# Collaborative palletizing robot arm

**Who and why**
Small packing lines stack cartons by hand at the end of a conveyor. They need a collaborative robot arm with a wrist camera and a vacuum gripper, working beside people and serving a pallet on either side.

**Load and reach**
- 12 kg at the tool face, gripper included; cartons up to 10 kg
- Reach 1300 mm, from the shoulder axis to the wrist centre
- Base turns at least 180° each way; base and shoulder reach 120°/s
- Carton tops down to 180 mm square
- The camera looks down on cartons and sideways across the stack

**Fits onto**
- A lifting column with a 240 mm square top and four M10 threads on a 180 mm square
- Compressed air at 6 bar, coming up from the column
- A control box giving 48 V DC, about 300 W in typical work
- Tool face to ISO 9409-1-50-4-M6, so that users can fit other grippers

**Limits**
- At most 42 kg complete, because the column lifts it
- IP54, 0 to 50 °C, cardboard dust

**Safety**
- ISO 10218-1 and ISO/TS 15066
- On a power cut the arm holds; the tool sinks no more than 50 mm
- A trapped person can be freed without power
- A power cut never drops the carton; if the air fails, the carton stays held for at least 5 s

**Business**
- 800 a year
- Mid-priced: cost matters, but not ahead of payload and safety
- Processes and suppliers are open

# The design

## What 12 kg at 1300 mm asks of each joint

The worst standing load in palletizing is the arm stretched out level, with the tool pointing down. The payload alone puts 12 × 9.81 × 1.3 = 153 N m on the shoulder. I estimate another 122 N m for the links and wrist, so J2 must hold about 275 N m without end. The elbow sees 12 × 9.81 × 0.664 = 78 N m from the payload and about 118 N m in all. J1 carries no weight about its own axis, but its bearing takes the whole overturning moment, about 280 N m standing and 360 N m when J2 drives at its peak.

## Six axes, with the forearm beside the upper arm

A four-axis palletizer with parallel rods keeps the gripper level and needs fewer drives. It can't tip the camera to look across a stack, so I take six axes.

The links are 636.1 and 557.9 mm, and the last 106 mm lie between the axes of J4 and J6: 1300 mm together. A fork at each joint would hold the links on both sides, but would block folding. I hang each link on one side instead. The two tubes' axes are 129.7 mm apart, more than the sum of their largest radii (67 + 46 = 113 mm), so the tubes pass each other.

## One joint layout in three sizes

A geared motor with a belt beside each joint is simple, but makes every joint bulky. I choose a hollow strain wave gear and a frameless motor on one axis, with a centre tube through both. Behind the motor come brake, encoder board, drive board and cover.

| Joint | Gear | Lasting torque | Peak | Standing load |
|---|---|---|---|---|
| J1, J2 | size 32, 120:1 | 281 N m | 353 N m | 275 N m on J2 |
| J3 | size 25, 100:1 | 140 N m | 157 N m | 118 N m |
| J4 to J6 | size 17, 100:1 | 39 N m | 54 N m | 12 kg out to about 0.3 m |

The circular spline is the output, so the reduction is the ratio plus one. The shoulder motor gives 3.4 × 121 × 0.75 = 309 N m, and the gear's mean limit of 281 N m decides. The next smaller gear would fail at J2 with 140 N m. It would fail at J1 too: its crossed rollers bear 258 N m of tilt, and those of size 32 bear 580 N m.

J2 is the tight one. At full stretch its peak leaves 353 − 275 = 78 N m to accelerate upward. The payload alone has 12 × 1.3² = 20 kg m², so reaching 120°/s takes more than half a second. Close to the column it is much quicker.

## A brake that needs little power to stay open

At the motor shaft J2 needs only 275 / 121 = 2.3 N m of holding torque. A spring-applied disc brake holds that without sag, but its coil fights the full clamping force whenever the arm runs. I use a pin that springs push between the three teeth of a ratchet. Its solenoid works only against four light springs.

The pin's ring sits on a disc clamped by a wave washer, which slips at 4 N m in J1 and J2. That is 4 × 121 = 484 N m at the joint, well over the load. In J1 to J3 the ratchet also has a slipping clutch, so that only the light ratchet strikes the pin.

The price is some sag. One tooth pitch is 120° of motor, or 1.0° at J2. For rescue without power, the joint's cover comes off by three screws and a finger presses the plunger; the arm must be supported first.

## Castings, tubes and seams

Housings, elbow, base and link tubes are A356-T6. At 800 arms a year, with three equal wrist housings in each, gravity dies with sand cores pay. Milling the T-shaped housings from solid would turn most of the block into chips. Casting asks for blended necks and for bores machined after heat treatment.

An extruded tube is cheaper than a cast link, but the upper arm's ends are 134 and 114 mm across, so it would need a bonded adapter for at least one of them. The cast tube narrows to 102 mm with a 6 mm wall. Its section modulus there is about 41,000 mm³, so J2's peak of 353 N m gives under 9 MPa.

Outside flanges with axial bolts would be easy to reach, but would stand out as edges next to people. Each seam is a spigot in a collar, clocked by a 3 mm dowel and held by radial countersunk screws under a rubber band. At J2's output, 353 N m on a 68.5 mm radius is shared by sixteen M4 screws: 322 N each.

The covers are moulded PC-ABS. Flanges, bearing plates and shafts are turned, and most flat brake parts are laser cut, which needs no press tools.

## Wires inside, air outside

Power, data and camera wires run through the centre tubes, with plugs at every joint. The wrist's tube has a 12 mm bore. A 6 mm air hose beside the 4 mm bundle would leave 2 mm, with no room to thread plugs past it.

The hose therefore runs outside, through a conduit on four strap clamps. It is held on the shoulder and on the last housing, so J1, J2, J3, J4 with J5, and J6 each have their own loop. The conduit's bent guide and its cuff keep the ends in line.

## Holding the carton

Each 50 mm cup holds 66 N, and a 10 kg carton weighs 98 N. Three cups would leave 132 N if one leaks; four leave 198 N, twice the weight, so I take four. Each has a valve that shuts it off if its lip lifts. Cups fixed for large cartons would miss small ones, so they slide in diagonal slots, on squares from 99 to 212 mm.

The deck that carries them is 3 mm thick. With 5 mm the gripper would weigh 2.2 kg, and a 10 kg carton would make 12.2 kg, 0.2 kg too much; 3 mm saves 0.29 kg. At a slot's outer end a cup hangs 112 mm beyond the adapter's foot, on about 40 mm of deck. Its quarter of the carton, 24.5 N, bends the deck there by about 2 mm at 46 MPa, and the cups' bellows take that up.

The ejector's suction valve is open without current, so a power cut keeps the vacuum while air lasts. Two tanks bring the volume behind the non-return valve to about 0.4 l. Vacuum can fall from 0.6 to 0.22 bar before 98 N is lost: 0.38 × 0.4 = 0.15 l, or 9 s at a leak of 1 l/min.

The camera looks down through a window in the gripper, beside the tool face.

## Bought parts

Gears, motors, bearings, encoder rings, solenoids, camera, ejector, valves, tanks, switches, cups, conduit clamps and fittings are bought.

## Building and servicing

Each joint is built and run in on the bench without its cover. The encoder rings are set with a feeler once their board is tight. The arm then goes together from the base upward, wires threaded at each seam. Covers follow, then gripper and hose. With its cover off, a joint's drive board and plugs can be reached in place.

## Check against the brief

- **Payload:** not shown yet, as its margins are thinner than the likely error in the estimated masses behind them. The gripper's 1.9 kg and a 10 kg carton make 11.9 kg. With the tool pointing down, J2 holds about 275 N m, with little margin below 281 N m. With the tool pointing outward at full stretch the 106 mm between J4 and J6 stand across the arm, but the load still lies further out: with a carton 300 mm deep, J2 needs 122 + 9.81 × (1.9 × 1.34 + 10 × 1.56) = 300 N m, and J3 needs 40 + 9.81 × (1.9 × 0.71 + 10 × 0.92) = 143 N m where it lastingly gives 140 N m. J4 needs 9.81 × (1.9 × 0.15 + 10 × 0.37) = 39 N m, all that it lastingly gives, before the wrist's own weight. So this pose can't be held without end. The control must keep the cube mean of each joint's torque over any minute within its lasting torque, accelerations included, and draw the arm in before that is passed. After 47 s at 275 N m, J2 has 13 s for this pose: the cube root of (13 × 300³ + 47 × 275³) / 60 is just under 281 N m.
- **Reach:** met, 1300 mm.
- **Base turn:** met, ±270° for the ±180° asked.
- **Speed:** 120°/s at base and shoulder; to be tested at full load, where little of the 48 V is left over.
- **Smallest carton:** met; the cups span 99 + 50 = 149 mm of the 180 mm.
- **Camera:** the wrist can point it down and sideways; the view past the cups is to be tested.
- **Column:** met; the plate is 212 mm square on a 240 mm top, with four M10 holes on a 180 mm square and an air port through it.
- **Tool face:** met, but the camera's housing stands 42 mm past it, from 48 mm off the axis outward, and other grippers must leave room for that.
- **Mass:** met by the mass budget, 37.4 kg against 42 kg.
- **Supply:** runs on 48 V; average power to be tested.
- **Sinking:** missed. One tooth pitch at J2, J3 and J4 adds up to about 39 mm. Slip adds 22.5 × 275 / (484 − 275) = 30 mm at J2 and likewise 10 mm at J3: about 79 mm from rest. At 120°/s downward, stopping the payload alone adds 0.5 × 20 × 2.09² / (484 − 275) = 0.21 rad of slip at J2, or 270 mm. Once there is the battery asked for below, the control uses it to stop the arm, let the pins in and lower each joint slowly onto its own: then nothing slips, and the 39 mm remain, counted from where it stopped. At full stretch the 78 N m that J2 has to spare need 0.5 × 20 × 2.09² / 78 = 0.56 rad, or 730 mm, to stop the payload alone from 120°/s, so the control must also limit the downward speed there. Slip without the motors' help, and the pin's catch at speed, are to be tested.
- **Freeing a person:** possible by the plunger, one joint at a time; the time and the force to push the joint round by hand are to be tested.
- **Carton on a power cut:** missed. It is held with the arm at rest, but only while air lasts, and the compressor may stop too; to be tested with the brakes falling in at speed, when the carton may slide on the cups. A battery in the control box must run the arm until it has set the carton down.
- **Carton without air:** 9 s worked out for a carton hanging still under the cups; to be tested. Held sideways it hangs on their friction, which has still to be worked out.
- **IP54 and 0 to 50 °C:** to be tested.
- **Cardboard dust:** open. The cups draw it in, and the vacuum hose to the ejector needs a filter that isn't in the model yet.
- **ISO 10218-1 and ISO/TS 15066:** to be tested. There are no torque sensors, so contact force must be judged from motor current.
- **Cost:** not costed; castings and bought parts must be quoted before a middling price is shown.

Weak spots still open: near the ends of travel, and at the shoulder's tie in ordinary work too, the hose bends tighter than is usual for long life, down to an estimated 12 mm radius where 18 is usual, so hose and conduit are wear parts, and the tie and loops must be changed to keep 18 mm. A burst hose can whip someone, so an air fuse at the column's port must shut off the 6 bar. The stiff guide and cuff get in the way of a fully folded arm. Joint limits are in software only; they must be safety-rated or backed by stops. A brake that falls in at speed must be inspected afterwards.

The model that follows has no battery, air fuse or dust filter yet. Next come, with all four holding up its release:

1. Size and price the battery, and ask the buyer whether the control box can take it.
2. Find a fuse that lets the ejector's flow pass but shuts when the hose bursts, and ask the buyer what room the column has for it under the plate.
3. Measure the sink under full load, with the joints lowered onto their pins.
4. Weigh the gripper and the links, and work out the joints' loads again.

design.py (build123d, millimetres) builds the pieces and their assembly, and ends with product, the parts list, where each made piece names the folder of its shop programs. Its other words: bodies: what moves as one, the first standing still; joins: how the copies of a body hold; joints: a tree, each at 0 in the pose drawn; couples: gears, screws, belts and cables; followers: pushed along until they touch; springs: their two ends; order: each copy with the way it comes from, and how far; show: about six seconds of the product at work; stands: false if it is held, hung or bolted down; mounted: what a wall, door or bench holds; yearly: how many are made in a year; spec: the ratings, loads, sizes and flows of such a product; drives: what moves each axis; tools: tool points with their payload; harnesses: wires and cables with their ends, holds and runs, cut to length; tolerances: datums, sizes and fits that matter, by piece. Part 1 of 4:

FILE: design.py
"""Six-axis collaborative palletizing arm, 12 kg at 1300 mm, with wrist camera, dress pack and vacuum gripper."""

from functools import cache
from math import acos, atan2, cos, degrees, hypot, pi, radians, sin, sqrt, tan

from build123d import *


class Sizes:
    def __init__(self, **sizes):
        self.__dict__.update(sizes)


def table(**rows):
    """One set of named sizes for each column."""
    return [Sizes(**dict(zip(rows, column))) for column in zip(*rows.values())]


# Axes J1 to J6; zero is the arm stretched upright
SHOULDER_HEIGHT = 165.2
UPPER_ARM_LENGTH = 636.1
FOREARM_LENGTH = 557.9
SHOULDER_OFFSET = 180
ELBOW_OFFSET = 129.7
WRIST_OFFSET = 106
FLANGE_OFFSET = 113.15
POSE = (-27, 6, 94.5, -10.5, 90, 23)
LIMITS = (270, 180, 166, 180, 180, 270)
SPEEDS = (120, 120, 180, 180, 180, 180)

# Fits and threads
SLIP = 0.04
BOND = 0.05
PRESS = 0.03
BEARING_PRESS, JOURNAL_PRESS, BEARING_SLIP = 0.02, 0.01, 0.02
DOWEL_PRESS = 0.02
SPIGOT_PLAY = 0.08
LEAD_IN = 0.5
PITCH = {2: 0.4, 3: 0.5, 4: 0.7, 5: 0.8, 6: 1, 8: 1.25, 10: 1.5}
CLEARANCE = {2: 2.4, 3: 3.4, 4: 4.5, 5: 5.5, 6: 6.6, 8: 9, 10: 11}
G_EIGHTH, G_QUARTER = (9.73, 0.907), (13.16, 1.337)  # ISO 228, diameter and pitch

# Collars: a spigot is clocked in each by a dowel and held by radial countersunk screws under a rubber band
SHOULDER_COLLAR, ELBOW_COLLAR, WRIST_COLLAR, ARM_ROOT_COLLAR, ARM_TOP_COLLAR, FOREARM_COLLAR = table(
    d=(148, 118, 86, 134, 114, 92),
    ring=(4, 4, 3, 0, 0, 0),  # width of the bright seam ring
    high=(15, 15, 11.5, 12.5, 12.5, 12.5),
    bore=(137, 107, 77, 123, 103, 81),
    seat=(2, 2, 2, -3, -3, -3),
    screw=(4, 4, 3, 4, 4, 4),
    screw_length=(12, 10, 8, 12, 12, 12),
    screws=(16, 12, 8, 18, 12, 12),
    screw_z=(9, 9, 6.8, 5.7, 5.7, 5.7),
)
BAND_THICK = 1.5
BAND_STRETCH, BAND_WIPE = 0.01, 0.3  # on the collar, and against the neighbour's face
BAND_LIP = Sizes(thick=0.9, high=3, lean=0.8)  # greased
SEAM_GAP = 0.5
SEAT_WIDTH = 2
SCREW_SINK = 0.25
SEAM_DOWEL = Sizes(d=3, length=6, proud=2.5, under_rim=3, hole=4, slot=(3.1, 5))
ZERO_MARK = Sizes(d=2, depth=1, from_collar=5)

# Pin brakes, encoders and boards: one size for J1 to J3, one for the wrist
LARGE, SMALL = table(
    name=("Large", "Small"),
    disc_d=(72, 52),
    wave_bore=(61, 44),
    plate_d=(78, 58),
    plate_bore=(60, 46),
    lug_root=(26, 14),
    ring_d=(65, 51),
    ring_bore=(43, 29),
    pin_r=(26.5, 19),
    lever_half=(31, 24),
    pivot_x=(-35, -24),
    solenoid_x=(43, 29.5),
    ratchet_seat=(35, 25),
    groove_d=(33, 23.9),  # DIN 471
    clip_thick=(1.5, 1.2),
    clutch=(True, False),  # the ratchet can slip on the shaft
    tube_d=(26.9, 16),
    tube_bore=(20, 12),
    journal=(25, 15),  # at both ends of the centre tube
    tube_bearing_d=(32, 21),  # ISO 15 series 617
    tube_bearing_grams=(7, 4),
    bush_d=(22, 13),
    motor_ring_floor=(0, 1.4),  # the small ring's tracks reach in over the shaft's end
    code_ring_d=(65, 34),
    pole_pairs=(64, 32),  # of the outer track, with poles 1.5 wide; the inner track has one pair less
    post_r=(52, 36.5),
    post=(18, 16),
    board_d=(112, 81),
    board_flat=(38, 27),
    tie_x=((31, -25), (21, -16.5)),  # tie mounts at the cable way and at the centre tube
    tie_high=(14, 8),
    encoder_y=(20, 14),
    bus_amps=(12, 5),
)

# Joints: J1 and J2, J3, J4 to J6. Heights count from the neighbour's shoulder toward the cover.
SHOULDER, ELBOW, WRIST = table(
    name=("Shoulder", "Elbow", "Wrist"),
    collar=(SHOULDER_COLLAR, ELBOW_COLLAR, WRIST_COLLAR),
    brake=(LARGE, LARGE, SMALL),
    d=(152, 122, 90),
    length=(182, 146, 111),
    port_z=(92, 74, 57),
    rim_z=(168, 133, 101.5),  # slanted rim, on the port's side
    crown=(10, 8, 5),  # radius of the cover's edge
    cover_wall=(2.5, 2.5, 2),
    cover_screw_r=(66, 52, 36.5),
    cover_post=(70, 20, 9),
    rear_bore=(143, 113.6, 82.6),
    gear=(32, 25, 17),  # size of the strain wave gear
    ratio=(120, 100, 100),
    gear_torque=((281, 459, 892), (140, 204, 369), (51, 70, 143)),  # N m of the high-torque series: mean, repeated peak, momentary
    rated=(281, 140, 39),  # N m that gear and motor both give without end
    peak=(353, 157, 54),  # N m at the drive's current limit
    moment=(580, 258, 124),  # N m that the crossed rollers bear
    gear_grams=(3100, 1440, 630),
    gear_d=(142, 110, 80),
    gear_from=(21, 20, 15.5),
    gear_to=(52, 44, 34.5),
    gear_circle=(132, 102, 74),
    gear_screws=(12, 12, 12),
    gear_screw_length=(45, 35, 30),
    screw=(5, 4, 3),
    output_z=(9, 9, 7.5),
    output_d=(110, 85, 60),
    output_circle=(100, 77, 54),
    output_screws=(16, 16, 16),
    output_screw_length=(16, 16, 12),
    teeth_d=(82, 64, 44),
    roller_d=(112, 87, 62),
    input_d=(45, 35, 25),
    input_bore=(36, 29, 19),
    press=(0.06, 0.05, 0.04),  # of motor shaft and centre tube
    swell=(0.04, 0.03, 0.02),  # the rotor's seat grows by this as the motor shaft is pressed on, and is turned that much smaller
    bearing_d=(58, 47, 37),  # ISO 15 series 618
    bearing_grams=(40, 29, 22),
    seat_z=(57, 48, 37.5),
    stator_d=(110, 85, 65),
    air_gap_d=(72, 56, 40),
    rotor_bore=(51, 40, 29),
    stack=(22, 19, 12),
    winding=(7, 5, 4),
    motor_torque=((3.4, 8), (1.9, 4.5), (0.6, 1.5)),  # N m, lasting and peak
    motor_constant=(0.21, 0.16, 0.16),  # N m an ampere; 44 V or less between the leads at full speed
    motor_grams=(1250, 630, 250),
    shelf_z=(102.5, 85, 65),
    wave_thick=(0.8, 0.7, 0.4),
    wave_force=(240, 160, 57),  # N, squeezed by WAVE_SQUEEZE
    slip_torque=(4, 2.7, 0.7),  # N m at the brake disc, with a friction of 0.35 on the lining and 0.15 on the washer
)
JOINTS = (SHOULDER, SHOULDER, ELBOW, WRIST, WRIST, WRIST)
GEAR_EFFICIENCY = 0.75

# T-shaped housings: the side port lies along +X
J1_HOUSING, J2_HOUSING, J3_HOUSING, WRIST_HOUSING = table(
    joint=(SHOULDER, SHOULDER, ELBOW, WRIST),
    collar=(SHOULDER_COLLAR, ARM_ROOT_COLLAR, ARM_TOP_COLLAR, WRIST_COLLAR),
    port_x=(SHOULDER_OFFSET - SHOULDER.port_z, 82, 68, WRIST_OFFSET - WRIST.port_z),
    blend=(24, 22, 18, 14),
    pocket_x=(40, 40, 32, 24),
    cable_way=(40, 40, 34, 24),
)
RIM_SLANT, COVER_SLANT = 21, 17
SEAL_LEAST = 2.3
SEAL_SQUEEZE, SEAL_BEAD = 0.6, 1.6
SEAL_LIP = 1.5
SEAL_TONGUE = Sizes(thick=1, deep=1.5, span=0.6)  # span as a share of the housing's bore
DRAFT = 1.5
NOTCH_WIDTH = 8
BADGE_DEPTH, BADGE_GROOVE = 0.5, (3, 0.5)
BEARING_WIDTH, TUBE_BEARING_WIDTH = 7, 4
SNAP_RING = Sizes(thick=1.5, width=2.2, groove=1.6, depth=0.6, land=1.6)
BEARING_SPRING = Sizes(width=2.3, thick=0.3, high=1)
FLANGE_BOSS = 3.5
BUSH_LENGTH, BUSH_FLANGE = 6, 1
O_RING_CORD, O_RING_GROOVE = 1, (1.4, 0.8)
AIR_GAP = 0.5

# Brake stack, released as when the arm runs; heights count from the housing's shelf, and the solenoid lies along +X
BRAKE_ANGLE = 120
POST_ANGLE = 60
SHEET, HEAVY_SHEET = 1.5, 2.5
WAVE_HIGH, WAVE_SQUEEZE, WAVES = 2, 1, 4
WAVE_PRELOAD = 0.2  # wave washers are drawn only this much above their fitted height
DISC_Z = -WAVE_HIGH - SHEET
DISC_HUB, DISC_LAND = 2, 3
LINING = 0.5
SLIDING_RING_Z = 3
RING_STROKE = 1.85
RATCHET_Z = 8.7
RATCHET_TEETH = 3
# In J1 to J3 only the 10 g ratchet strikes the stop pin, with 0.2 J at full speed; its clutch then drags ring and disc up to speed.
CLUTCH = Sizes(d=42, washer=1, waves=3, squeeze=0.8, force=375, torque=5)  # N, and N m on two linings
GUIDE_D, GUIDE_FOOT_D, GUIDE_HEAD = 4, 3.5, (5.5, 0.8)
STOP_D, STOP_HEAD, STOP_CLEAR = 5, (6.5, 0.8), 0.5
# The four springs lift the ring with 1.7 N, and bear 2.6 N when it is down: 0.75 and 1.2 N at the solenoid.
SPRING_D, SPRING_WIRE, SPRING_COILS, SPRING_FREE = 5, 0.3, 6, 10
LEVER_SHEET, LEVER_TOP, LEVER_WEB = 1, 11.5, 6.5
PIVOT_Z, PIVOT_PIN = 8, (2, 5)
EAR_WIDTH, EAR_PLAY = 8, 0.3
SOLENOID = Sizes(z=16.5, length=20, width=16, high=13, axis=7, coil_r=5, plunger=6, rod=1.5, seat=4, holes=(8, 15), stroke=4)
SOLENOID_SLOT = (4, 2.5)  # the solenoid is set in these slots until the stop pin clears the ratchet
BOARD_THICK, BOARD_HOLE = 1.6, 3.2
# Each code ring slides on its hub against a 0.4 feeler on its sensor, and is locked there by set screws.
CODE_RING = Sizes(thick=1.5, hub=3, wall=3, screw=2, gap=1.4, travel=0.6)  # gap to the board; travel each way on the motor shaft
KEY_ANGLE, OUTPUT_KEY_ANGLES = 210, (150, 230)  # where the key reaches these screws over the housing's rim
TIE_FOOT = 8
SIDE_SOCKET = Sizes(peg=1.7, peg_x=7.18, pitch=2.5)  # Molex Nano-Fit 105313
WRIST_POWER_IN, WRIST_POWER_OUT, WRIST_MOTOR = (10, 33, 270), (-27.5, -24, 90), (6, -12, 0)  # first pin and turn of these sockets
BRAKE_STUD, BOARD_POST = 8, 7

# Link tubes: diameters at distances from the axis at their root
UPPER_ARM, FOREARM = table(
    root=(ARM_ROOT_COLLAR, FOREARM_COLLAR),
    top=(ARM_TOP_COLLAR, WRIST_COLLAR),
    start=(J2_HOUSING.port_x, 68),
    end=(UPPER_ARM_LENGTH - J3_HOUSING.port_x, FOREARM_LENGTH - WRIST_HOUSING.port_x),
    waist=(((120, 130), (108, 185), (102, 280), (103, 380), (107, 475)), ((83, 130), (76, 200), (75, 330), (81, 450))),
    wall=(6, 4),
    top_turn=(-90, 90),
)
ELBOW_DROP = ELBOW_OFFSET - ELBOW.port_z
ELBOW_FULLNESS = 2.5
ELBOW_WALL = 4.5
FOREARM_TIE_Z, TIE_PAD = 74, 1

# Base and mounting plate
PLATE_SIDE, PLATE_THICK, PLATE_CORNER, PLATE_EDGE = 212, 20, 10, 0.5
PLATE_HOLES = 180  # square of the bolts into the column
PLATE_SINK_D, PLATE_SINK_DEPTH = 18, 11  # DIN 974 counterbores for their heads
AIR_PORT, AIR_PORT_TURN = (65, 92), 120  # G1/8 through the plate; the cell's air comes from below
BASE_D, BASE_RIM, BASE_FOOT = 200, 8, 14
BASE_HIGH = SHOULDER_HEIGHT - SHOULDER.port_z
BASE_CIRCLE, BASE_POCKET_D = 177, 24
BASE_PIN_CIRCLE, BASE_PIN_D, BASE_PIN_SLOT, BASE_PIN_DEPTH = 176, 6, 8, 10
BASE_MOUTH = 140
FLOOR_D, FLOOR_RECESS, FLOOR_CIRCLE, FLOOR_TIE_Y = 158, 4, 149, 25
SOCKET_Y, SOCKET_Z, SOCKET_SPOT, SOCKET_THREAD = 96, 32, 32, (20, 1.5)

# End module; heights count from the tool flange's face, and the camera lies along +X
END_HIGH = FLANGE_OFFSET - WRIST.port_z
ISO_FLANGE = Sizes(d=63, high=5, circle=50, screw=6, recess=31.5, recess_depth=6, pin=6)  # ISO 9409-1-50-4-M6
LIGHT_FROM, LIGHT_TO = 16, 22
END_SPIGOT_D, END_BORE, END_ROOM_D, END_ROOM_Z = 80, 62, 70, 32
END_CIRCLE, END_SCREWS = 71, 6
END_PILOT = 2
LIGHT_WINDOW = 12
TOOL_BOARD_D, TOOL_POST, TOOL_POST_R, TOOL_POST_ANGLES = 59, 6, 25, (70, 180, 290)
TOOL_BOARD_Z = LIGHT_FROM + END_PILOT + TOOL_POST
TOOL_TIE = (-16, 0)
FITTING_Z, FITTING_R, FITTING_SPOT = 42, 42, 15
TOOL_SOCKET_ANGLES, TOOL_SOCKET_THREAD = (-120, -75), (10, 0.75)
FREE_BUTTON_ANGLE, BUTTON_THREAD = 65, (12, 0.75)
POD_X, POD_LENGTH, POD_WIDTH, POD_CORNER = 79, 62, 68, 22
POD_TOP, POD_SEAM, POD_BOTTOM = 60, 16, -42
POD_TAPER, POD_STRIP, POD_NECK, POD_NECK_TOP, POD_BLEND = 4.5, 20, 38, 55.5, 2
POD_WALL = 2.4
POD_LIP, POD_LIP_ROUND, POD_LIP_PLAY = 2, 0.7, 0.1
POD_FOAM, POD_GAP = 1, 0.7
POD_BUTTON_Z, POD_BUTTON_SLANT = 35, 52
BRACKET = Sizes(x=41, z=24, top=52, width=26, thick=2.5, screw_y=17, screw_z=14, cable_z=41, cable_d=13)
GROMMET_BORE, GROMMET_DEPTH, GROMMET_GRIP = 3.2, 6, 0.6
CAP_SCREWS, CAMERA_SCREWS, POD_POSTS = 40, 20, 45  # distances between each pair
CAMERA_SIDE, CAMERA_HIGH, LENS_D = 29, 30, 14
CAMERA_POST, LIGHT_POST = 50, 10
LAMP_CIRCLE, LIGHT_SOCKET_X = 25, 18.5
WINDOW_D, GLASS_D, GLASS_THICK = 31, 35, 1

# Gripper, in the end module's frame
GRIPPER_LENGTH, GRIPPER_WIDTH, GRIPPER_CORNER = 280, 306, 26
GRIPPER_TOP, GRIPPER_PANEL, GRIPPER_BOTTOM, GRIPPER_RIM = -21, -23, -71, 13
GRIPPER_WALL = 2.5
DECK_TOP, DECK_THICK, DECK_INSET = GRIPPER_PANEL - GRIPPER_WALL, 3, 12
DECK_UNDER = DECK_TOP - DECK_THICK
SLOT_FROM, SLOT_TO, SLOT_WIDTH = 70, 150, 24
SLOT_RIB = Sizes(start=92, width=2, high=1.2, apart=28)
SHELL_SCREWS = [(sx * x, sy * y) for x, y in ((120, 78), (70, 132)) for sx in (1, -1) for sy in (1, -1)]
ADAPTER_FOOT_D, ADAPTER_FOOT = 76, 8
ADAPTER_PLAY, ADAPTER_BORE, DECK_PILOT, DECK_PLAY = 0.06, 20, 25, 0.12
GRIPPER_DOWEL, GRIPPER_DOWEL_PROUD = 35, 5
CUP_SPACING, CUP_D, CUP_LIP_Z, CUP_HIGH = 106, 50, -103, 43
HOLDER_D, HOLDER_FLAT, HOLDER_STUD = 22, 9.5, (8, 13)
SWITCH_SPACING, SWITCH_Z, SWITCH_SIDE = 106, -48, 30
MANIFOLD = Sizes(x=-105, length=80, width=20, high=18, cup_ports=56, switch_port=-10, screws=38, gallery=4.2)
AIR_Z = DECK_UNDER - MANIFOLD.high / 2
EJECTOR = Sizes(y=78, length=70, width=20, high=38, screws=(-25, 0), inlet=20, inlet_turn=120)
TANK = Sizes(x=-35, y=124, length=100, width=46, high=37.5, corner=8, wall=1.5, boss=1.5, port=6, screws=56)
CABLE_CLIP, CABLE_SLOT = (-30, -84), (5, -84)

# Dress pack: each strap's link, distance along it and angle from the link's back
STRAPS = ((UPPER_ARM, 180, -20), (UPPER_ARM, 485, 0), (FOREARM, 190, 40), (FOREARM, 470, -5))
STRAP_WIDTH, STRAP_THICK = 22, 2.5
BUCKLE = Sizes(angle=100, length=18, width=28, bar=3)
CONDUIT_D, BALL_D, BALL_STAND, EYE_STAND = 28.5, 12, 20, 24
EYE_SWIVELS = ((0, -9), (0, 36), (-13, -4), (15, 9))  # each eye's turn about its stem, and its tilt away from the link
HOLDER_FOOT, HOLDER_LENGTH = (26, 4), 30
CONDUIT_BORE = 21
CUFF = Sizes(d=37, shank_d=33.7, reach=78, seat=10, bead=22, nose=7, edge=3)
GUIDE = Sizes(wall=1.5, straight=82, radius=68, bend=45, end=51, roll=100)  # 1 inch pipe over the conduit's lower end, which turns it toward the shoulder
HOSE_D = 6  # PU 6 x 4; the 3.9 m from plate to ejector lose 0.2 of the 6 bar
# The supply hose is held on the shoulder and on the last housing, so that J1, J2, J3, J4 with J5, and J6 each have a loop for their whole range.
# The arch over the wrist therefore turns back to a union, from which a second hose goes on to the gripper
LOOPS = Sizes(base=620, shoulder=480, elbow=770, wrist=565, tool=520)
SHOULDER_TIE = Sizes(angle=205, z=45, pad=20)  # at the back of the J1 housing
UNION = Sizes(angle=250, r=51, z=76, turn=-20, tilt=55, d=10.8, leg=10.4, reach=16, ear=8.5, web=3, hole=3.2)  # on the J6 housing's far flank
UNION_SEAT = Sizes(top=(13, 17), middle=(1, -4), high=16, flare=12, pilot=2.4, pilot_depth=8)


# ---------------------------------------------------------------- sketches and cutters

ON = (Align.CENTER, Align.CENTER, Align.MIN)
UNDER = (Align.CENTER, Align.CENTER, Align.MAX)


def chamfered(corners):
    """(radius, z) points from (diameter, z) corners; a third number chamfers that corner."""
    points = []
    for before, (d, z, *size), after in zip(corners[-1:] + corners[:-1], corners, corners[1:] + corners[:1]):
        for other in (before, after) if size else ():
            share = size[0] / hypot((other[0] - d) / 2, other[1] - z)
            points.append((d / 2 + share * (other[0] - d) / 2, z + share * (other[1] - z)))
        if not size:
            points.append((d / 2, z))
    return points


def half_section(corners):
    with BuildSketch(Plane.XZ) as sketch:
        Polygon(*chamfered(corners), align=None)
    return sketch.sketch


def ring_section(bore, d, low, high):
    return half_section([(bore, low), (d, low), (d, high), (bore, high)])


@cache
def tapped(d, depth, pitches=3):
    """A blind thread down from the origin, drilled some pitches deeper."""
    with BuildPart() as hole:
        Cylinder(d / 2, depth, align=UNDER)
        Cylinder((d - PITCH[d]) / 2, depth + pitches * PITCH[d], align=UNDER)
    return hole.part


def around(diameter, count, z=0, start=0):
    return [Rot(0, 0, start + 360 * k / count) * Pos(diameter / 2, 0, z) for k in range(count)]


def radial(angle, radius, z):
    """A place on a cylinder, with its Z pointing outward."""
    return Rot(0, 0, angle) * Pos(radius, 0, z) * Rot(0, 90, 0)


# ---------------------------------------------------------------- collars and seams


def collar_d(collar):
    return collar.d - 2 * BAND_THICK


def collar_throat(collar):
    return collar.bore - 2 * SEAT_WIDTH


def collar_screws(collar, radius):
    return [radial(360 * (k + 0.5) / collar.screws, radius, collar.screw_z) for k in range(collar.screws)]


def collar_floor(collar):
    return min(-2, collar.seat - 1)


def seam_dowel(collar):
    """Where the clocking dowel leaves the spigot."""
    return radial(0, collar.bore / 2, collar.high - SEAM_DOWEL.under_rim)


@cache
def seam_dowel_hole():
    with BuildPart() as hole:
        Cylinder((SEAM_DOWEL.d - DOWEL_PRESS) / 2, SEAM_DOWEL.hole, align=UNDER)
    return hole.part


def countersink_d(screw):
    return 2.24 * screw + 2 * SCREW_SINK  # ISO 10642


@cache
def collar_stock(collar):
    with BuildPart() as stock:
        revolve(half_section([(0, 0), (collar_d(collar), 0), (collar_d(collar), collar.high, 0.3), (0, collar.high)]))
    return stock.part


@cache
def collar_room(collar):
    """Seat, bore, countersunk holes and dowel slot of a collar."""
    throat, mouth, head = collar_throat(collar), collar.bore + 2 * LEAD_IN, countersink_d(collar.screw)
    hole, floor = CLEARANCE[collar.screw], collar_floor(collar)
    with BuildPart() as countersunk:
        revolve(half_section([(0, 0.5), (0, -6), (hole, -6), (hole, (hole - head) / 2), (head + 0.1, 0.05), (head + 0.1, 0.5)]))
    with BuildPart(mode=Mode.PRIVATE) as room:
        revolve(half_section([(0, floor), (throat, floor), (throat, collar.seat), (collar.bore, collar.seat), (collar.bore, collar.high - LEAD_IN), (mouth, collar.high), (0, collar.high)]))
        with Locations(*collar_screws(collar, collar_d(collar) / 2)):
            add(countersunk.part)
        with Locations((collar.bore / 2, 0, collar.high)):
            Box(collar.d - collar.bore, *SEAM_DOWEL.slot, align=UNDER)
    return room.part


def seam_ring_section(collar):
    bore = collar_d(collar) + 2 * BOND
    return [(bore, 0), (collar.d, 0), (collar.d, collar.ring, 0.3), (bore, collar.ring, 0.3)]


def make_seam_ring(collar):
    with BuildPart() as ring:
        revolve(half_section(seam_ring_section(collar)))
    return ring.part


def seam_band_inside(collar):
    """At its free bore. Beside a seam ring the band ends in a thin lip that wipes the neighbour."""
    bore, top, lip = (1 - BAND_STRETCH) * collar_d(collar), collar.high + SEAM_GAP + BAND_WIPE, collar.d - 2 * BAND_LIP.thick
    end = [(bore, top - BAND_LIP.high), (lip, top - BAND_LIP.high), (lip - 2 * BAND_LIP.lean, top)] if collar.ring else [(bore, top)]
    return [(bore, collar.ring), *end]


def make_seam_band(collar):
    inside = seam_band_inside(collar)
    top = inside[-1][1]
    end = [(collar.d - 2 * BAND_LIP.lean, top), (collar.d, top - BAND_LIP.high)] if collar.ring else [(collar.d, top)]
    with BuildPart() as band:
        revolve(half_section([*inside, *end, (collar.d, collar.ring)]))
    return band.part


# ---------------------------------------------------------------- housings and covers


def nose_z(joint):
    return joint.collar.high + SEAM_GAP


def stack_z(joint):
    return joint.seat_z + 1 + joint.winding


def barrel_r(joint, z):
    return joint.d / 2 - (joint.d - joint.collar.d) / 2 * ((joint.length - z) / (joint.length - nose_z(joint))) ** 2


@cache
def barrel(joint):
    low, high = nose_z(joint), joint.length
    with BuildPart() as body:
        with BuildSketch(Plane.XZ.rotated((0, 0, 180))):
            with BuildLine():
                Bezier((joint.collar.d / 2, low), (joint.d / 2, (low + high) / 2), (joint.d / 2, high))
                Polyline((joint.d / 2, high), (0, high), (0, low), (joint.collar.d / 2, low))
            make_face()
        revolve()
    return body.part


@cache
def neck(housing):
    """The side port: a loft from its round mouth that sweeps out onto the barrel, widest at the flanks."""
    joint, radius, count = housing.joint, housing.collar.d / 2, 36
    ribs = []
    for k in range(count):
        outward = Vector(0, sin(2 * pi * k / count), -cos(2 * pi * k / count))
        mouth = Vector(housing.port_x, 0, joint.port_z) + outward * radius
        crease = Vector(sqrt(barrel_r(joint, mouth.Z) ** 2 - mouth.Y**2), mouth.Y, mouth.Z)
        normal = Vector(crease.X, crease.Y).normalized()
        width = 1 + housing.blend * outward.Y**2
        foot = crease + (outward - normal * outward.dot(normal)).normalized() * width
        foot = Vector(foot.X, foot.Y).normalized() * (barrel_r(joint, foot.Z) - 0.5) + Vector(0, 0, foot.Z)
        poles = (mouth, crease + Vector(min(width, (mouth.X - crease.X) / 2) / 2, 0, 0), crease * 0.8 + foot * 0.2, foot)
        curve = [poles[0] * (1 - s) ** 3 + poles[1] * 3 * s * (1 - s) ** 2 + poles[2] * 3 * s * s * (1 - s) + poles[3] * s**3 for s in (0, 0.2, 0.4, 0.6, 0.8, 1)]
        ribs.append([*curve, Vector(-12, 0, joint.port_z) + outward * 0.7 * radius])
    rings = [Wire([Edge.make_spline(list(ring), periodic=True, parameters=list(range(count + 1)))]) for ring in zip(*ribs)]
    return Solid(Shell([Face(rings[0]), *Shell.make_loft(rings[:-1]).faces(), *Shell.make_loft(rings[-2:], ruled=True).faces(), Face(rings[-1])]))


def rim_plane(joint):
    return Plane(Pos(joint.d / 2, 0, joint.rim_z) * Rot(0, -RIM_SLANT, 0))


def cover_plane(joint):
    return Plane(Pos(joint.d / 2, 0, joint.rim_z + SEAL_LEAST) * Rot(0, -COVER_SLANT, 0))


def port(housing):
    return radial(0, housing.port_x, housing.joint.port_z)


def zero_mark(housing):
    """The small hole beside a link tube's seam, on the cover's side."""
    return [Pos(housing.port_x - ZERO_MARK.from_collar, 0, housing.joint.port_z + housing.collar.d / 2)] * (not housing.collar.ring)


def gear_screws(joint, z):
    return around(joint.gear_circle, joint.gear_screws, z, 180 / joint.gear_screws)


def gear_thread(joint):
    return joint.gear_from + joint.gear_screw_length - joint.seat_z + 1.5


def posts(radius, z):
    return around(2 * radius, 3, z, POST_ANGLE)


def housing_bore(joint):
    """Seats of gear, stator and brake lining, from the nose to the shelf."""
    stack_top, floor, disc = stack_z(joint) + joint.stack, joint.shelf_z + DISC_Z - LINING, joint.brake.disc_d + 0.4
    pocket, web = stack_top + joint.winding + 1, joint.brake.disc_d - 2 * DISC_LAND
    return [
        (joint.gear_d + 2 * LEAD_IN, nose_z(joint)), (joint.gear_d, nose_z(joint) + LEAD_IN), (joint.gear_d, joint.seat_z),
        (joint.stator_d + BOND, joint.seat_z, LEAD_IN), (joint.stator_d + BOND, stack_top), (joint.stator_d - 3, stack_top), (joint.stator_d - 3, pocket),
        (web, pocket), (web, floor), (disc, floor), (disc, joint.shelf_z, 0.3),
        (joint.rear_bore - 1, joint.shelf_z), (joint.rear_bore - 1, joint.shelf_z + 1), (joint.rear_bore, joint.shelf_z + 1),
    ]


@cache
def port_room(housing):
    """The cored room between the port and the sleeve round gear and stator, with the cable way to the boards."""
    joint = housing.joint
    thread_end = joint.seat_z + gear_thread(joint) + 4
    with BuildPart() as room:
        with Locations(port(housing)):
            Cylinder(collar_throat(housing.collar) / 2, housing.port_x - housing.pocket_x, align=UNDER)
        revolve(half_section([(0, 0), (joint.gear_d + 5, 0), (joint.gear_d + 5, joint.seat_z + 2), (joint.gear_d + 1, thread_end), (joint.stator_d + 7, thread_end + 5), (joint.stator_d + 7, joint.shelf_z + 1), (0, joint.shelf_z + 1)]), mode=Mode.SUBTRACT)
        with BuildSketch(Plane.XY.offset(stack_z(joint) + joint.stack + 1.5)):
            with Locations((housing.pocket_x + 3, 0)):
                RectangleRounded(joint.stator_d / 2 + 5 - housing.pocket_x, housing.cable_way, 3, align=(Align.MIN, Align.CENTER))
        extrude(amount=joint.winding + 12)
    return room.part


def make_housing(housing):
    joint = housing.joint
    with BuildPart() as body:
        add(barrel(joint))
        add(neck(housing))
        split(bisect_by=rim_plane(joint), keep=Keep.BOTTOM)
        with Locations(port(housing)):
            add(collar_stock(housing.collar))
            add(collar_room(housing.collar), mode=Mode.SUBTRACT)
        revolve(half_section([(0, nose_z(joint)), *housing_bore(joint), (joint.rear_bore, joint.length), (0, joint.length)]), mode=Mode.SUBTRACT)
        add(port_room(housing), mode=Mode.SUBTRACT)
        with Locations(*gear_screws(joint, joint.seat_z)):
            add(tapped(joint.screw, gear_thread(joint)), rotation=(180, 0, 0), mode=Mode.SUBTRACT)
        for radius in {joint.brake.post_r, joint.cover_screw_r}:
            with Locations(*posts(radius, joint.shelf_z)):
                add(tapped(3, 7), mode=Mode.SUBTRACT)
        for mark in zero_mark(housing):
            with Locations(mark):
                Hole(ZERO_MARK.d / 2, ZERO_MARK.depth)
    return body.part


def cover_post_z(joint):
    """The cover's posts stand on the drive board, or beside it on the shelf where the housing is wider."""
    return joint.shelf_z + (drive_board_z(joint.brake) + BOARD_THICK) * (joint.cover_screw_r == joint.brake.post_r)


@cache
def cover_form(joint, inset):
    """The cover's outside, or with its wall as inset the room inside it, before the slanted cut."""
    low, top = joint.shelf_z, joint.length - inset
    radius, floor = joint.d / 2 + 0.3 - inset, cover_post_z(joint) + joint.cover_post + joint.cover_wall - inset
    badge = joint.cover_screw_r - NOTCH_WIDTH
    with BuildPart() as form:
        with BuildSketch(Plane.XY.offset(low)):
            Circle(radius)
        extrude(amount=top - low, taper=1)
        fillet(form.edges().sort_by(Axis.Z)[-1], joint.crown - inset)
        with Locations((0, 0, top)):
            Cone(badge - 1, badge, BADGE_DEPTH, align=UNDER, mode=Mode.SUBTRACT)
        if not inset:
            (width, depth), rim, face = BADGE_GROOVE, 2 * (badge - 1), top - BADGE_DEPTH
            revolve(half_section([(rim, face), (rim - 2 * width, face), (rim - 2 * width + 2, face - depth), (rim - 2, face - depth)]), mode=Mode.SUBTRACT)
        with BuildSketch(Plane.XY.offset(floor)):
            with PolarLocations(joint.cover_screw_r + 10, 3, POST_ANGLE):
                SlotCenterToCenter(20, NOTCH_WIDTH + 2 * inset)
        extrude(amount=top - floor + 1, taper=-3, mode=Mode.SUBTRACT)
        if inset and joint is WRIST:  # the thinnest wall
            fillet(form.edges(Select.NEW), joint.cover_wall / 2)
    return form.part


def make_cover(joint):
    with BuildPart() as cover:
        add(cover_form(joint, 0))
        add(cover_form(joint, joint.cover_wall), mode=Mode.SUBTRACT)
        split(bisect_by=cover_plane(joint), keep=Keep.TOP)
        with Locations(*posts(joint.cover_screw_r, joint.length)):
            Hole(CLEARANCE[3] / 2)
    return cover.part


def make_cover_seal(joint):
    """A wedge-shaped ring between housing and cover; its lip stands inside the cover's rim, its two tongues in the housing's bore, and its bead is squeezed on the housing's rim."""
    with BuildPart(mode=Mode.PRIVATE) as bead:
        revolve(ring_section(joint.rear_bore + SEAL_BEAD, joint.rear_bore + 3 * SEAL_BEAD, 0, joint.length))
        split(bisect_by=rim_plane(joint).offset(1), keep=Keep.BOTTOM)
        split(bisect_by=rim_plane(joint).offset(-SEAL_SQUEEZE), keep=Keep.TOP)
    with BuildPart() as lip:
        add(cover_form(joint, joint.cover_wall + 0.1))
        split(bisect_by=cover_plane(joint).offset(SEAL_LIP), keep=Keep.BOTTOM)
        split(bisect_by=cover_plane(joint).offset(-1), keep=Keep.TOP)
    with BuildPart(mode=Mode.PRIVATE) as tongues:
        revolve(ring_section(joint.rear_bore - 0.2 - 2 * SEAL_TONGUE.thick, joint.rear_bore - 0.2, 0, joint.length))
        Box(joint.d, SEAL_TONGUE.span * joint.rear_bore, joint.length, align=ON, mode=Mode.INTERSECT)
        split(bisect_by=rim_plane(joint).offset(1), keep=Keep.BOTTOM)
        split(bisect_by=rim_plane(joint).offset(-SEAL_TONGUE.deep), keep=Keep.TOP)
    with BuildPart(mode=Mode.PRIVATE) as seal:
        add(barrel(joint))
        split(bisect_by=cover_plane(joint), keep=Keep.BOTTOM)
        split(bisect_by=rim_plane(joint), keep=Keep.TOP)
        add(bead.part)
        add(lip.part)
        Cylinder(joint.rear_bore / 2 - 0.4, joint.length, align=ON, mode=Mode.SUBTRACT)
        add(tongues.part)
    return seal.part


# ---------------------------------------------------------------- links


def tube_ends(link):
    """Each end's collar and its place along the tube."""
    return (link.root, Pos(0, 0, link.start) * Rot(0, 0, 90)), (link.top, Pos(0, 0, link.end) * Rot(180, 0, link.top_turn))


def tube_skin(link):
    rows = [(link.root.d, link.start + link.root.high + SEAM_GAP), *link.waist, (link.top.d, link.end - link.top.high - SEAM_GAP)]
    return [(d / 2, z) for d, z in rows]


def spigot_bore(collar):
    return collar.bore - 4.5 * collar.screw


@cache
def tube_room(link):
    (root_r, low), *waist, (top_r, high) = tube_skin(link)
    wall = [(root_r - link.wall - 3, low + 12), *((r - link.wall, z) for r, z in waist), (top_r - link.wall - 1, high - 12)]
    root, top = spigot_bore(link.root) / 2, spigot_bore(link.top) / 2
    with BuildPart() as room:
        with BuildSketch(Plane.XZ):
            with BuildLine():
                Spline(*wall)
                Polyline(wall[-1], (top, high - 3), (top, link.end + 6), (0, link.end + 6), (0, link.start - 6), (root, link.start - 6), (root, low + 3), wall[0])
            make_face()
        revolve()
    return room.part


@cache
def tube_body(link):
    skin = tube_skin(link)
    with BuildPart() as body:
        with BuildSketch(Plane.XZ):
            with BuildLine():
                Spline(*skin)
                Polyline(skin[-1], (0, skin[-1][1]), (0, skin[0][1]), skin[0])
            make_face()
        revolve()
    return body.part


def make_link_tube(link):
    with BuildPart() as tube:
        add(tube_body(link))
        for collar, place in tube_ends(link):
            spigot, shoulder = collar.bore - SPIGOT_PLAY, collar.high + SEAM_GAP
            revolve(place * half_section([(0, collar.seat), (spigot, collar.seat, LEAD_IN), (spigot, shoulder), (0, shoulder)]))
            with Locations(*[place * screw for screw in collar_screws(collar, collar.bore / 2)]):
                Cylinder(collar.screw / 2, 3 * collar.screw, align=UNDER, mode=Mode.SUBTRACT)
            with Locations(place * seam_dowel(collar)):
                add(seam_dowel_hole(), mode=Mode.SUBTRACT)
        add(tube_room(link), mode=Mode.SUBTRACT)
    return tube.part


ELBOW_PORT = radial(0, FOREARM.start, -ELBOW_DROP)


@cache
def elbow_form(hollow):
    """Ellipses fanned round the inner corner, from the J3 collar to the forearm's; hollow gives the room inside."""
    wide, narrow, rings = ELBOW_COLLAR.d / 2, FOREARM_COLLAR.d / 2, []
    for step in range(9):
        turn = pi / 2 * step / 8
        full = (cos(turn) ** ELBOW_FULLNESS + sin(turn) ** ELBOW_FULLNESS) ** (-1 / ELBOW_FULLNESS)
        inner = Vector(FOREARM.start - (FOREARM.start - wide) * cos(turn), 0, (narrow - ELBOW_DROP) * sin(turn))
        outer = Vector(FOREARM.start - (FOREARM.start + wide) * full * cos(turn), 0, -(narrow + ELBOW_DROP) * full * sin(turn))
        wall = hollow * (ELBOW_WALL + (wide - collar_throat(ELBOW_COLLAR) / 2 + 0.5 - ELBOW_WALL) * cos(2 * turn) ** 4)
        across, along = wide + (narrow - wide) * sin(turn) ** 2 - wall, (outer - inner).length / 2 - wall
        way = (inner - outer).normalized()
        points = [(inner + outer) / 2 + way * along * cos(pi * k / 12) + Vector(0, across * sin(pi * k / 12), 0) for k in range(24)]
        rings.append(Wire([Edge.make_spline(points, periodic=True, parameters=list(range(25)))]))
    return Solid.make_loft(rings)


def make_elbow_bend():
    with BuildPart() as bend:
        add(elbow_form(False))
        add(elbow_form(True), mode=Mode.SUBTRACT)
        for collar, place in ((ELBOW_COLLAR, Location()), (FOREARM_COLLAR, ELBOW_PORT)):
            with Locations(place):
                add(collar_stock(collar))
                add(collar_room(collar), mode=Mode.SUBTRACT)
    return bend.part


# ---------------------------------------------------------------- base

BASE_BOLTS = around(BASE_CIRCLE, 4, start=45)
BASE_PINS = around(BASE_PIN_CIRCLE, 2)
FLOOR_SCREWS = around(FLOOR_CIRCLE, 4)


@cache
def base_body():
    """The flared foot as cast, with its bolt pockets, the pad for the socket and the hollows underneath."""
    top = SHOULDER_COLLAR.d / 2
    with BuildPart() as hollows:
        revolve(half_section([(FLOOR_D + 6, 0), (BASE_D - 12, 0), (FLOOR_D + 12, 22), (FLOOR_D + 8, 22)]))
        with Locations(*BASE_BOLTS, radial(90, BASE_CIRCLE / 2, 0).position):
            Cone(19, 21, 25, align=ON, mode=Mode.SUBTRACT)
        with Locations(*BASE_PINS):
            Cone(9, 11, 25, align=ON, mode=Mode.SUBTRACT)
    with BuildPart(mode=Mode.PRIVATE) as pad:
        with BuildSketch(Plane.XZ.offset(-top + 5)) as outline:
            Trapezoid(42, SOCKET_Z + 19, 87, align=(Align.CENTER, Align.MIN))
            fillet(outline.vertices().group_by(Axis.Y)[-1], 17)
        extrude(amount=top - 5 - BASE_D / 2)
        split(bisect_by=Plane(Pos(0, SOCKET_Y + 1.6, 0) * Rot(DRAFT - 90, 0, 0)), keep=Keep.BOTTOM)
    with BuildPart(mode=Mode.PRIVATE) as body:
        with BuildSketch(Plane.XZ):
            with BuildLine():
                SagittaArc((BASE_D / 2 - 0.4, BASE_RIM), (top, BASE_HIGH), 2)
                Polyline((top, BASE_HIGH), (0, BASE_HIGH), (0, 0), (BASE_D / 2, 0), (BASE_D / 2 - 0.4, BASE_RIM))
            make_face()
        revolve()
        add(pad.part)
        with BuildSketch(Plane.XY.offset(BASE_FOOT)):
            with PolarLocations(BASE_CIRCLE / 2 + 10, 4, 45):
                SlotCenterToCenter(20, BASE_POCKET_D)
        extrude(amount=BASE_HIGH - BASE_FOOT, taper=-2, mode=Mode.SUBTRACT)
        add(hollows.part, mode=Mode.SUBTRACT)
    return body.part


def make_base():
    with BuildPart() as base:
        add(base_body())
        with Locations((0, 0, BASE_HIGH)):
            add(collar_stock(SHOULDER_COLLAR))
            add(collar_room(SHOULDER_COLLAR), mode=Mode.SUBTRACT)
        Cone(BASE_MOUTH / 2, collar_throat(SHOULDER_COLLAR) / 2, BASE_HIGH - 2, align=ON, mode=Mode.SUBTRACT)
        Cylinder(FLOOR_D / 2, FLOOR_RECESS, align=ON, mode=Mode.SUBTRACT)
        with Locations(*BASE_BOLTS):
            Cylinder(CLEARANCE[10] / 2, BASE_FOOT, align=ON, mode=Mode.SUBTRACT)
            with Locations((0, 0, BASE_FOOT)):
                Cylinder(BASE_POCKET_D / 2 - 1, 1, align=UNDER, mode=Mode.SUBTRACT)  # spot faces
        with BuildSketch():
            with Locations(BASE_PINS[0]):
                Circle(BASE_PIN_D / 2)
            with Locations(BASE_PINS[1]):
                SlotOverall(BASE_PIN_SLOT, BASE_PIN_D)
        extrude(amount=BASE_PIN_DEPTH, mode=Mode.SUBTRACT)
        with Locations((0, 0, FLOOR_RECESS)), Locations(*FLOOR_SCREWS):
            add(tapped(3, 6), rotation=(180, 0, 0), mode=Mode.SUBTRACT)
        with Locations(radial(90, SOCKET_Y, SOCKET_Z)):
            Cylinder(SOCKET_SPOT / 2, 3, align=ON, mode=Mode.SUBTRACT)
            Cylinder(SOCKET_THREAD[0] / 2, 14, align=UNDER, mode=Mode.SUBTRACT)
            Cylinder((SOCKET_THREAD[0] - SOCKET_THREAD[1]) / 2, 35, align=UNDER, mode=Mode.SUBTRACT)
    return base.part


def make_base_floor():
    with BuildPart() as floor:
        with BuildSketch():
            Circle(FLOOR_D / 2 - 0.5)
            with Locations(*FLOOR_SCREWS, (0, FLOOR_TIE_Y)):
                Circle(CLEARANCE[3] / 2 + 0.1, mode=Mode.SUBTRACT)
        extrude(amount=SHEET)
    return floor.part


def make_mounting_plate():
    with BuildPart() as plate:
        with BuildSketch():
            RectangleRounded(PLATE_SIDE, PLATE_SIDE, PLATE_CORNER)
        extrude(amount=PLATE_THICK)
        chamfer(plate.edges().group_by(Axis.Z)[-1], PLATE_EDGE)
        with Locations((0, 0, PLATE_THICK)):
            with Locations(*BASE_BOLTS):
                Hole(5)
            with Locations(*BASE_PINS):
                Hole((BASE_PIN_D - DOWEL_PRESS) / 2)
            with GridLocations(PLATE_HOLES, PLATE_HOLES, 2, 2):
                CounterBoreHole(CLEARANCE[10] / 2, PLATE_SINK_D / 2, PLATE_SINK_DEPTH)
                Cone(PLATE_SINK_D / 2, PLATE_SINK_D / 2 + PLATE_EDGE, PLATE_EDGE, align=UNDER, mode=Mode.SUBTRACT)
            with Locations(AIR_PORT):
                Hole(G_EIGHTH[0] / 2)
    return plate.part


# ---------------------------------------------------------------- turned pieces of the joints


def output_flange_section(joint):
    collar, tube = joint.collar, joint.brake.journal
    rim, boss, seat = collar.bore - SPIGOT_PLAY, joint.bearing_d + 6, joint.bearing_d + BEARING_SLIP
    return [
        (tube, -FLANGE_BOSS), (boss, -FLANGE_BOSS, 1.5), (boss, collar.seat), (rim, collar.seat, LEAD_IN), (rim, collar.high, 0.3),
        (joint.output_d, collar.high, LEAD_IN), (joint.output_d, joint.output_z), (seat, joint.output_z, LEAD_IN),
        (seat, tube_seat_z(joint)), (tube, tube_seat_z(joint), 0.1),
    ]


def tube_seat_z(joint):
    return joint.output_z - BEARING_WIDTH - BEARING_SPRING.high


def flange_thread(joint):
    return (joint.collar.bore - joint.output_d) / 2 - 2.5


def make_output_flange(joint):
    collar = joint.collar
    with BuildPart() as flange:
        revolve(half_section(output_flange_section(joint)))
        with PolarLocations(joint.output_circle / 2, joint.output_screws):
            Hole(CLEARANCE[joint.screw] / 2)
        with Locations(*collar_screws(collar, collar.bore / 2)):
            add(tapped(collar.screw, flange_thread(joint), 2), mode=Mode.SUBTRACT)
        with Locations(seam_dowel(collar)):
            add(seam_dowel_hole(), mode=Mode.SUBTRACT)
    return flange.part


def rear_bearing_z(joint):
    return joint.seat_z - 2 - BEARING_WIDTH


def snap_groove(joint):
    """Diameter, lower and upper flank of the groove that shuts the rear bearing in."""
    return joint.bearing_d + 2 * SNAP_RING.depth, rear_bearing_z(joint) - SNAP_RING.groove, rear_bearing_z(joint)


def bearing_plate_section(joint):
    hub, low, lip = joint.bearing_d + 5, snap_groove(joint)[1] - SNAP_RING.land, joint.bearing_d - 3
    seat, shoulder = joint.bearing_d - BEARING_PRESS, rear_bearing_z(joint) + BEARING_WIDTH
    return [
        (seat, low, 0.3), (hub, low, 0.3), (hub, joint.gear_to), (joint.gear_d - SLIP, joint.gear_to), (joint.gear_d - SLIP, joint.seat_z, LEAD_IN),
        (lip, joint.seat_z), (lip, shoulder), (seat, shoulder),
    ]


def make_bearing_plate(joint):
    with BuildPart() as plate:
        revolve(half_section(bearing_plate_section(joint)))
        revolve(ring_section(joint.bearing_d - 1, *snap_groove(joint)), mode=Mode.SUBTRACT)
        with Locations(*gear_screws(joint, joint.seat_z)):
            Hole(CLEARANCE[joint.screw] / 2)
    return plate.part


def encoder_board_z(brake):
    return HEAVY_SHEET + brake.post


def drive_board_z(brake):
    return encoder_board_z(brake) + BOARD_THICK + BOARD_POST


def clutch_washers():
    """Heights of the keyed washers: under the wave washer, under the ratchet and over it."""
    middle = RATCHET_Z - LINING - CLUTCH.washer
    return middle - WAVE_HIGH - CLUTCH.washer, middle, RATCHET_Z + SHEET + LINING


def ratchet_stack(brake):
    """Heights of the motor shaft's shoulder and of its circlip."""
    low, _, high = clutch_washers()
    return (low, high + CLUTCH.washer) if brake.clutch else (RATCHET_Z, RATCHET_Z + SHEET + 0.1)


def circlip_groove(joint):
    """Its lower and upper flank."""
    clip = joint.shelf_z + ratchet_stack(joint.brake)[1]
    return clip - 0.1, clip + joint.brake.clip_thick


def tube_bearing_z(joint):
    return joint.shelf_z + ratchet_stack(joint.brake)[0] - 2 - TUBE_BEARING_WIDTH


def centre_tube_top(joint):
    return joint.shelf_z + drive_board_z(joint.brake) + BOARD_THICK


def centre_tube_section(joint):
    """From the foot in the output flange: journal for bearing and code ring, and back through the seat of the bush."""
    brake, top, bearing = joint.brake, centre_tube_top(joint), tube_bearing_z(joint) - 1
    foot, journal = brake.journal + joint.press, brake.journal - BEARING_SLIP
    bush, bush_end = brake.bush_d - PRESS, top - BUSH_LENGTH - 0.3
    return [
        (brake.tube_bore, -FLANGE_BOSS, 0.7), (foot, -FLANGE_BOSS, 0.3), (foot, tube_seat_z(joint)), (brake.tube_d, tube_seat_z(joint)), (brake.tube_d, bearing),
        (journal, bearing), (journal, top, 0.3), (bush, top, 0.2), (bush, bush_end), (brake.tube_bore, bush_end),
    ]


def make_centre_tube(joint):
    with BuildPart() as tube:
        revolve(half_section(centre_tube_section(joint)))
    return tube.part


def input_end_z(joint):
    return stack_z(joint) + joint.stack / 2


def flat_x(brake):
    """From the axis to each of the motor shaft's two flats."""
    return brake.ratchet_seat / 2 - 1


def motor_shaft_section(joint):
    """From the nose on the rear bearing: rotor seat, seat of ratchet and code ring, and back through the seat of the tube's bearing."""
    brake, low, rotor = joint.brake, rear_bearing_z(joint) + BEARING_WIDTH, stack_z(joint) - 1
    seat, socket, rotor_seat = brake.ratchet_seat, joint.input_d + JOURNAL_PRESS - joint.press, joint.rotor_bore - BOND - joint.swell
    nose, collar, rotor_top = joint.input_d + 3.5, joint.rotor_bore + 3, rotor + joint.stack + 2
    shoulder, top = joint.shelf_z + ratchet_stack(brake)[0], joint.shelf_z + encoder_board_z(brake) - CODE_RING.gap - brake.motor_ring_floor - CODE_RING.travel
    nest, bearing = brake.tube_bearing_d + BEARING_SLIP, tube_bearing_z(joint)
    return [
        (socket, low, 0.4), (nose, low), (nose, rotor - 2.5), (collar, rotor - 2.5), (collar, rotor), (rotor_seat, rotor), (rotor_seat, rotor_top, 0.3),
        (seat + 2, rotor_top), (seat + 2, shoulder), (seat - SLIP, shoulder), (seat - SLIP, top, 0.3),
        (seat - 6, top), (seat - 6, bearing + TUBE_BEARING_WIDTH), (nest, bearing + TUBE_BEARING_WIDTH), (nest, bearing), (nest + 0.6, bearing - 1),
        (nest + 0.6, input_end_z(joint) + 1), (socket, input_end_z(joint) + 1),
    ]


def make_motor_shaft(joint):
    brake = joint.brake
    with BuildPart() as shaft:
        revolve(half_section(motor_shaft_section(joint)))
        revolve(ring_section(brake.groove_d, brake.ratchet_seat + 1, *circlip_groove(joint)), mode=Mode.SUBTRACT)
        with Locations((0, 0, joint.shelf_z + ratchet_stack(brake)[0])), PolarLocations(flat_x(brake), 2):
            Box(3, brake.ratchet_seat, brake.post, align=(Align.MIN, Align.CENTER, Align.MIN), mode=Mode.SUBTRACT)
    return shaft.part


# ---------------------------------------------------------------- gear, motor and bearings, as bought


def output_o_ring_d(joint):
    return joint.teeth_d + 4


def input_o_ring_d(joint):
    return joint.roller_d + 5

def o_ring_groove(d, face, way):
    width, depth = O_RING_GROOVE
    return ring_section(d - width, d + width, face, face + way * depth)


def raceway(joint, d, way):
    """Three corners of the V that the crossed rollers run in."""
    middle, half = (joint.gear_from + joint.gear_to - 2.5) / 2, joint.screw
    return [(d, middle - half), (d + 2 * way * half, middle), (d, middle + half)]


def make_circular_spline(joint):
    with BuildPart() as spline:
        revolve(half_section([(joint.teeth_d + 0.4, joint.output_z), (joint.output_d - 0.02, joint.output_z, LEAD_IN), (joint.output_d - 0.02, joint.gear_from), (joint.teeth_d + 0.4, joint.gear_from)]))
        revolve(o_ring_groove(output_o_ring_d(joint), joint.output_z, 1), mode=Mode.SUBTRACT)
        with Locations(*around(joint.output_circle, joint.output_screws, joint.gear_from)):
            Hole(joint.screw / 2)
    return spline.part


def make_roller_inner_ring(joint):
    d, top = joint.roller_d - 0.1, joint.gear_to - 3.5
    with BuildPart() as ring:
        revolve(half_section([(joint.teeth_d + 3, joint.gear_from), (d, joint.gear_from), *raceway(joint, d, -1), (d, top), (joint.teeth_d + 3, top)]))
    return ring.part


def make_roller_outer_ring(joint):
    d, top = joint.gear_d - 0.02, joint.gear_to - 2.5
    with BuildPart() as ring:
        revolve(half_section([(d, joint.gear_from, 0.3), (joint.roller_d, joint.gear_from), *raceway(joint, joint.roller_d, -1), (joint.roller_d, top), (d, top)]))
        with Locations(*gear_screws(joint, top)):
            Hole(CLEARANCE[joint.screw] / 2)
    return ring.part


def make_flexspline(joint):
    teeth, top, flange = joint.teeth_d, joint.gear_to, joint.roller_d + 1
    with BuildPart() as hat:
        revolve(half_section([
            (teeth - 1.2, joint.output_z + 1), (teeth, joint.output_z + 1), (teeth, top - 1.5), (flange, top - 1.5), (flange, top - 2.5),
            (joint.gear_d - 0.1, top - 2.5), (joint.gear_d - 0.1, top), (flange, top), (flange, top - 0.9), (teeth - 1.2, top - 0.9),
        ]))
        revolve(o_ring_groove(input_o_ring_d(joint), top, -1), mode=Mode.SUBTRACT)
        with Locations(*gear_screws(joint, top)):
            Hole(CLEARANCE[joint.screw] / 2)
    return hat.part


def make_wave_generator(joint):
    """The hollow input shaft with its cam and flexible bearing."""
    d, shoulder, cam = joint.input_d + JOURNAL_PRESS, joint.input_d + 3.5, joint.teeth_d - 1.4
    low, cam_from, cam_to = joint.output_z - BEARING_WIDTH, joint.output_z + 2, joint.gear_from + 1
    with BuildPart() as shaft:
        revolve(half_section([
            (joint.input_bore, low), (d, low, LEAD_IN), (d, joint.output_z), (shoulder, joint.output_z), (shoulder, cam_from), (cam, cam_from, 0.3), (cam, cam_to, 0.3),
            (shoulder, cam_to), (shoulder, rear_bearing_z(joint)), (d, rear_bearing_z(joint)), (d, input_end_z(joint), LEAD_IN), (joint.input_bore, input_end_z(joint)),
        ]))
    return shaft.part


def shaft_bearing(joint):
    """Bore, diameter, width and the rings' wall."""
    return joint.input_d, joint.bearing_d, BEARING_WIDTH, 2


def tube_bearing(brake):
    return brake.journal, brake.tube_bearing_d, TUBE_BEARING_WIDTH, 1


def make_bearing_inner_ring(bore, _, width, wall):
    land, edge = bore + 2 * wall, 0.15 * wall
    with BuildPart() as ring:
        revolve(half_section([(bore, 0, edge), (land, 0), (land, wall), (land - 0.7 * wall, width / 2), (land, width - wall), (land, width), (bore, width, edge)]))
    return ring.part


def make_bearing_outer_ring(bore, d, width, wall):
    lip, land, edge = bore + 2 * wall + 0.1, d - 2 * wall, 0.2 * wall
    with BuildPart() as ring:
        revolve(half_section([
            (lip, 0.3), (land, 0.3), (land, 0), (d, 0, edge), (d, width, edge), (land, width), (land, width - 0.3),
            (lip, width - 0.3), (lip, width - wall), (lip - 0.7 * wall, width / 2), (lip, wall),
        ]))
    return ring.part


def make_snap_ring(joint):
    radius = snap_groove(joint)[0] / 2
    with BuildPart() as ring:
        with BuildSketch():
            Circle(radius)
            Circle(radius - SNAP_RING.width, mode=Mode.SUBTRACT)
            Rectangle(6, radius, align=(Align.CENTER, Align.MIN), mode=Mode.SUBTRACT)
        extrude(amount=SNAP_RING.thick)
    return ring.part


def make_wire_bush(brake):
    """Lines the mouth of the centre tube, where it turns against the trunk. The code ring slides off over its rim."""
    rim = brake.journal - 0.5
    with BuildPart() as bush:
        revolve(half_section([(brake.tube_bore, -BUSH_LENGTH), (brake.bush_d, -BUSH_LENGTH, 0.3), (brake.bush_d, 0), (rim, 0), (rim, BUSH_FLANGE), (brake.tube_bore, BUSH_FLANGE)]))
        fillet(bush.edges().filter_by(GeomType.CIRCLE).group_by(Axis.Z)[-1].sort_by(SortBy.RADIUS)[0], BUSH_FLANGE)
    return bush.part


def make_stator(joint):
    with BuildPart() as stator:
        revolve(half_section([(joint.air_gap_d, 0), (joint.stator_d, 0, 0.3), (joint.stator_d, joint.stack, 0.3), (joint.air_gap_d, joint.stack)]))
        with PolarLocations(joint.air_gap_d / 2, 18):
            Box(2.4, 1.2, joint.stack, align=ON, mode=Mode.SUBTRACT)  # slot mouths
    return stator.part


def make_windings(joint):
    bore, d = joint.air_gap_d + 3, joint.stator_d - 5
    with BuildPart() as windings:
        for face, end in ((0, -joint.winding), (joint.stack, joint.stack + joint.winding)):
            revolve(half_section([(bore, face), (d, face), (d, end, 1), (bore, end, 1)]))
    return windings.part


def make_rotor(joint):
    with BuildPart() as rotor:
        revolve(ring_section(joint.rotor_bore, joint.air_gap_d - 2 * AIR_GAP, -1, joint.stack + 1))
        with Locations((0, 0, -1)), PolarLocations(joint.air_gap_d / 2, 16):
            Box(5, 0.6, joint.stack + 2, align=ON, mode=Mode.SUBTRACT)  # between the magnets
    return rotor.part


def make_o_ring(d):
    with BuildPart() as ring:
        Torus(d / 2, O_RING_CORD / 2)
    return ring.part


def make_plain_ring(bore, d, high):
    """Linings and washers."""
    with BuildPart() as ring:
        revolve(ring_section(bore, d, 0, high))
    return ring.part


def code_ring_high(floor):
    return CODE_RING.hub + max(CODE_RING.thick, floor + CODE_RING.travel)


def hub_screws(radius, angles, floor=0):
    """The heads of set screws whose tips lie at this radius."""
    return [radial(angle, radius + CODE_RING.wall, code_ring_high(floor) - CODE_RING.hub / 2) for angle in angles]


def make_code_ring(brake, bore, angles, floor=0):
    """The tracks lie on Z = 0, and the hub stands behind them."""
    hub, high = bore + 2 * CODE_RING.wall, code_ring_high(floor)
    inside = [(bore, floor), (brake.tube_d + 2, floor), (brake.tube_d + 2, 0)] if floor else [(bore, 0, 0.2)]
    with BuildPart() as ring:
        revolve(half_section([*inside, (brake.code_ring_d, 0), (brake.code_ring_d, CODE_RING.thick), (hub, CODE_RING.thick), (hub, high), (bore, high, 0.3)]))
        with Locations(*hub_screws(bore / 2, angles, floor)):
            Hole(CODE_RING.screw / 2, CODE_RING.wall + 1)
    return ring.part


def make_motor_code_ring(brake):
    return make_code_ring(brake, brake.ratchet_seat, [0], brake.motor_ring_floor)


def make_output_code_ring(brake):
    return make_code_ring(brake, brake.journal, OUTPUT_KEY_ANGLES)


# ---------------------------------------------------------------- pin brake


def upstand(foot, inside, top, thick):
    """Section of sheet that lies on Z = 0 and bends up, at one thickness of radius, to stand outside X = inside."""
    with BuildSketch() as sketch:
        Polygon((foot, 0), (inside + thick, 0), (inside + thick, top), (inside, top), (inside, thick), (foot, thick), align=None)
        fillet(sketch.vertices().sort_by_distance((inside + thick, 0))[0], 2 * thick)
        fillet(sketch.vertices().sort_by_distance((inside, thick))[0], thick)
    return sketch.sketch
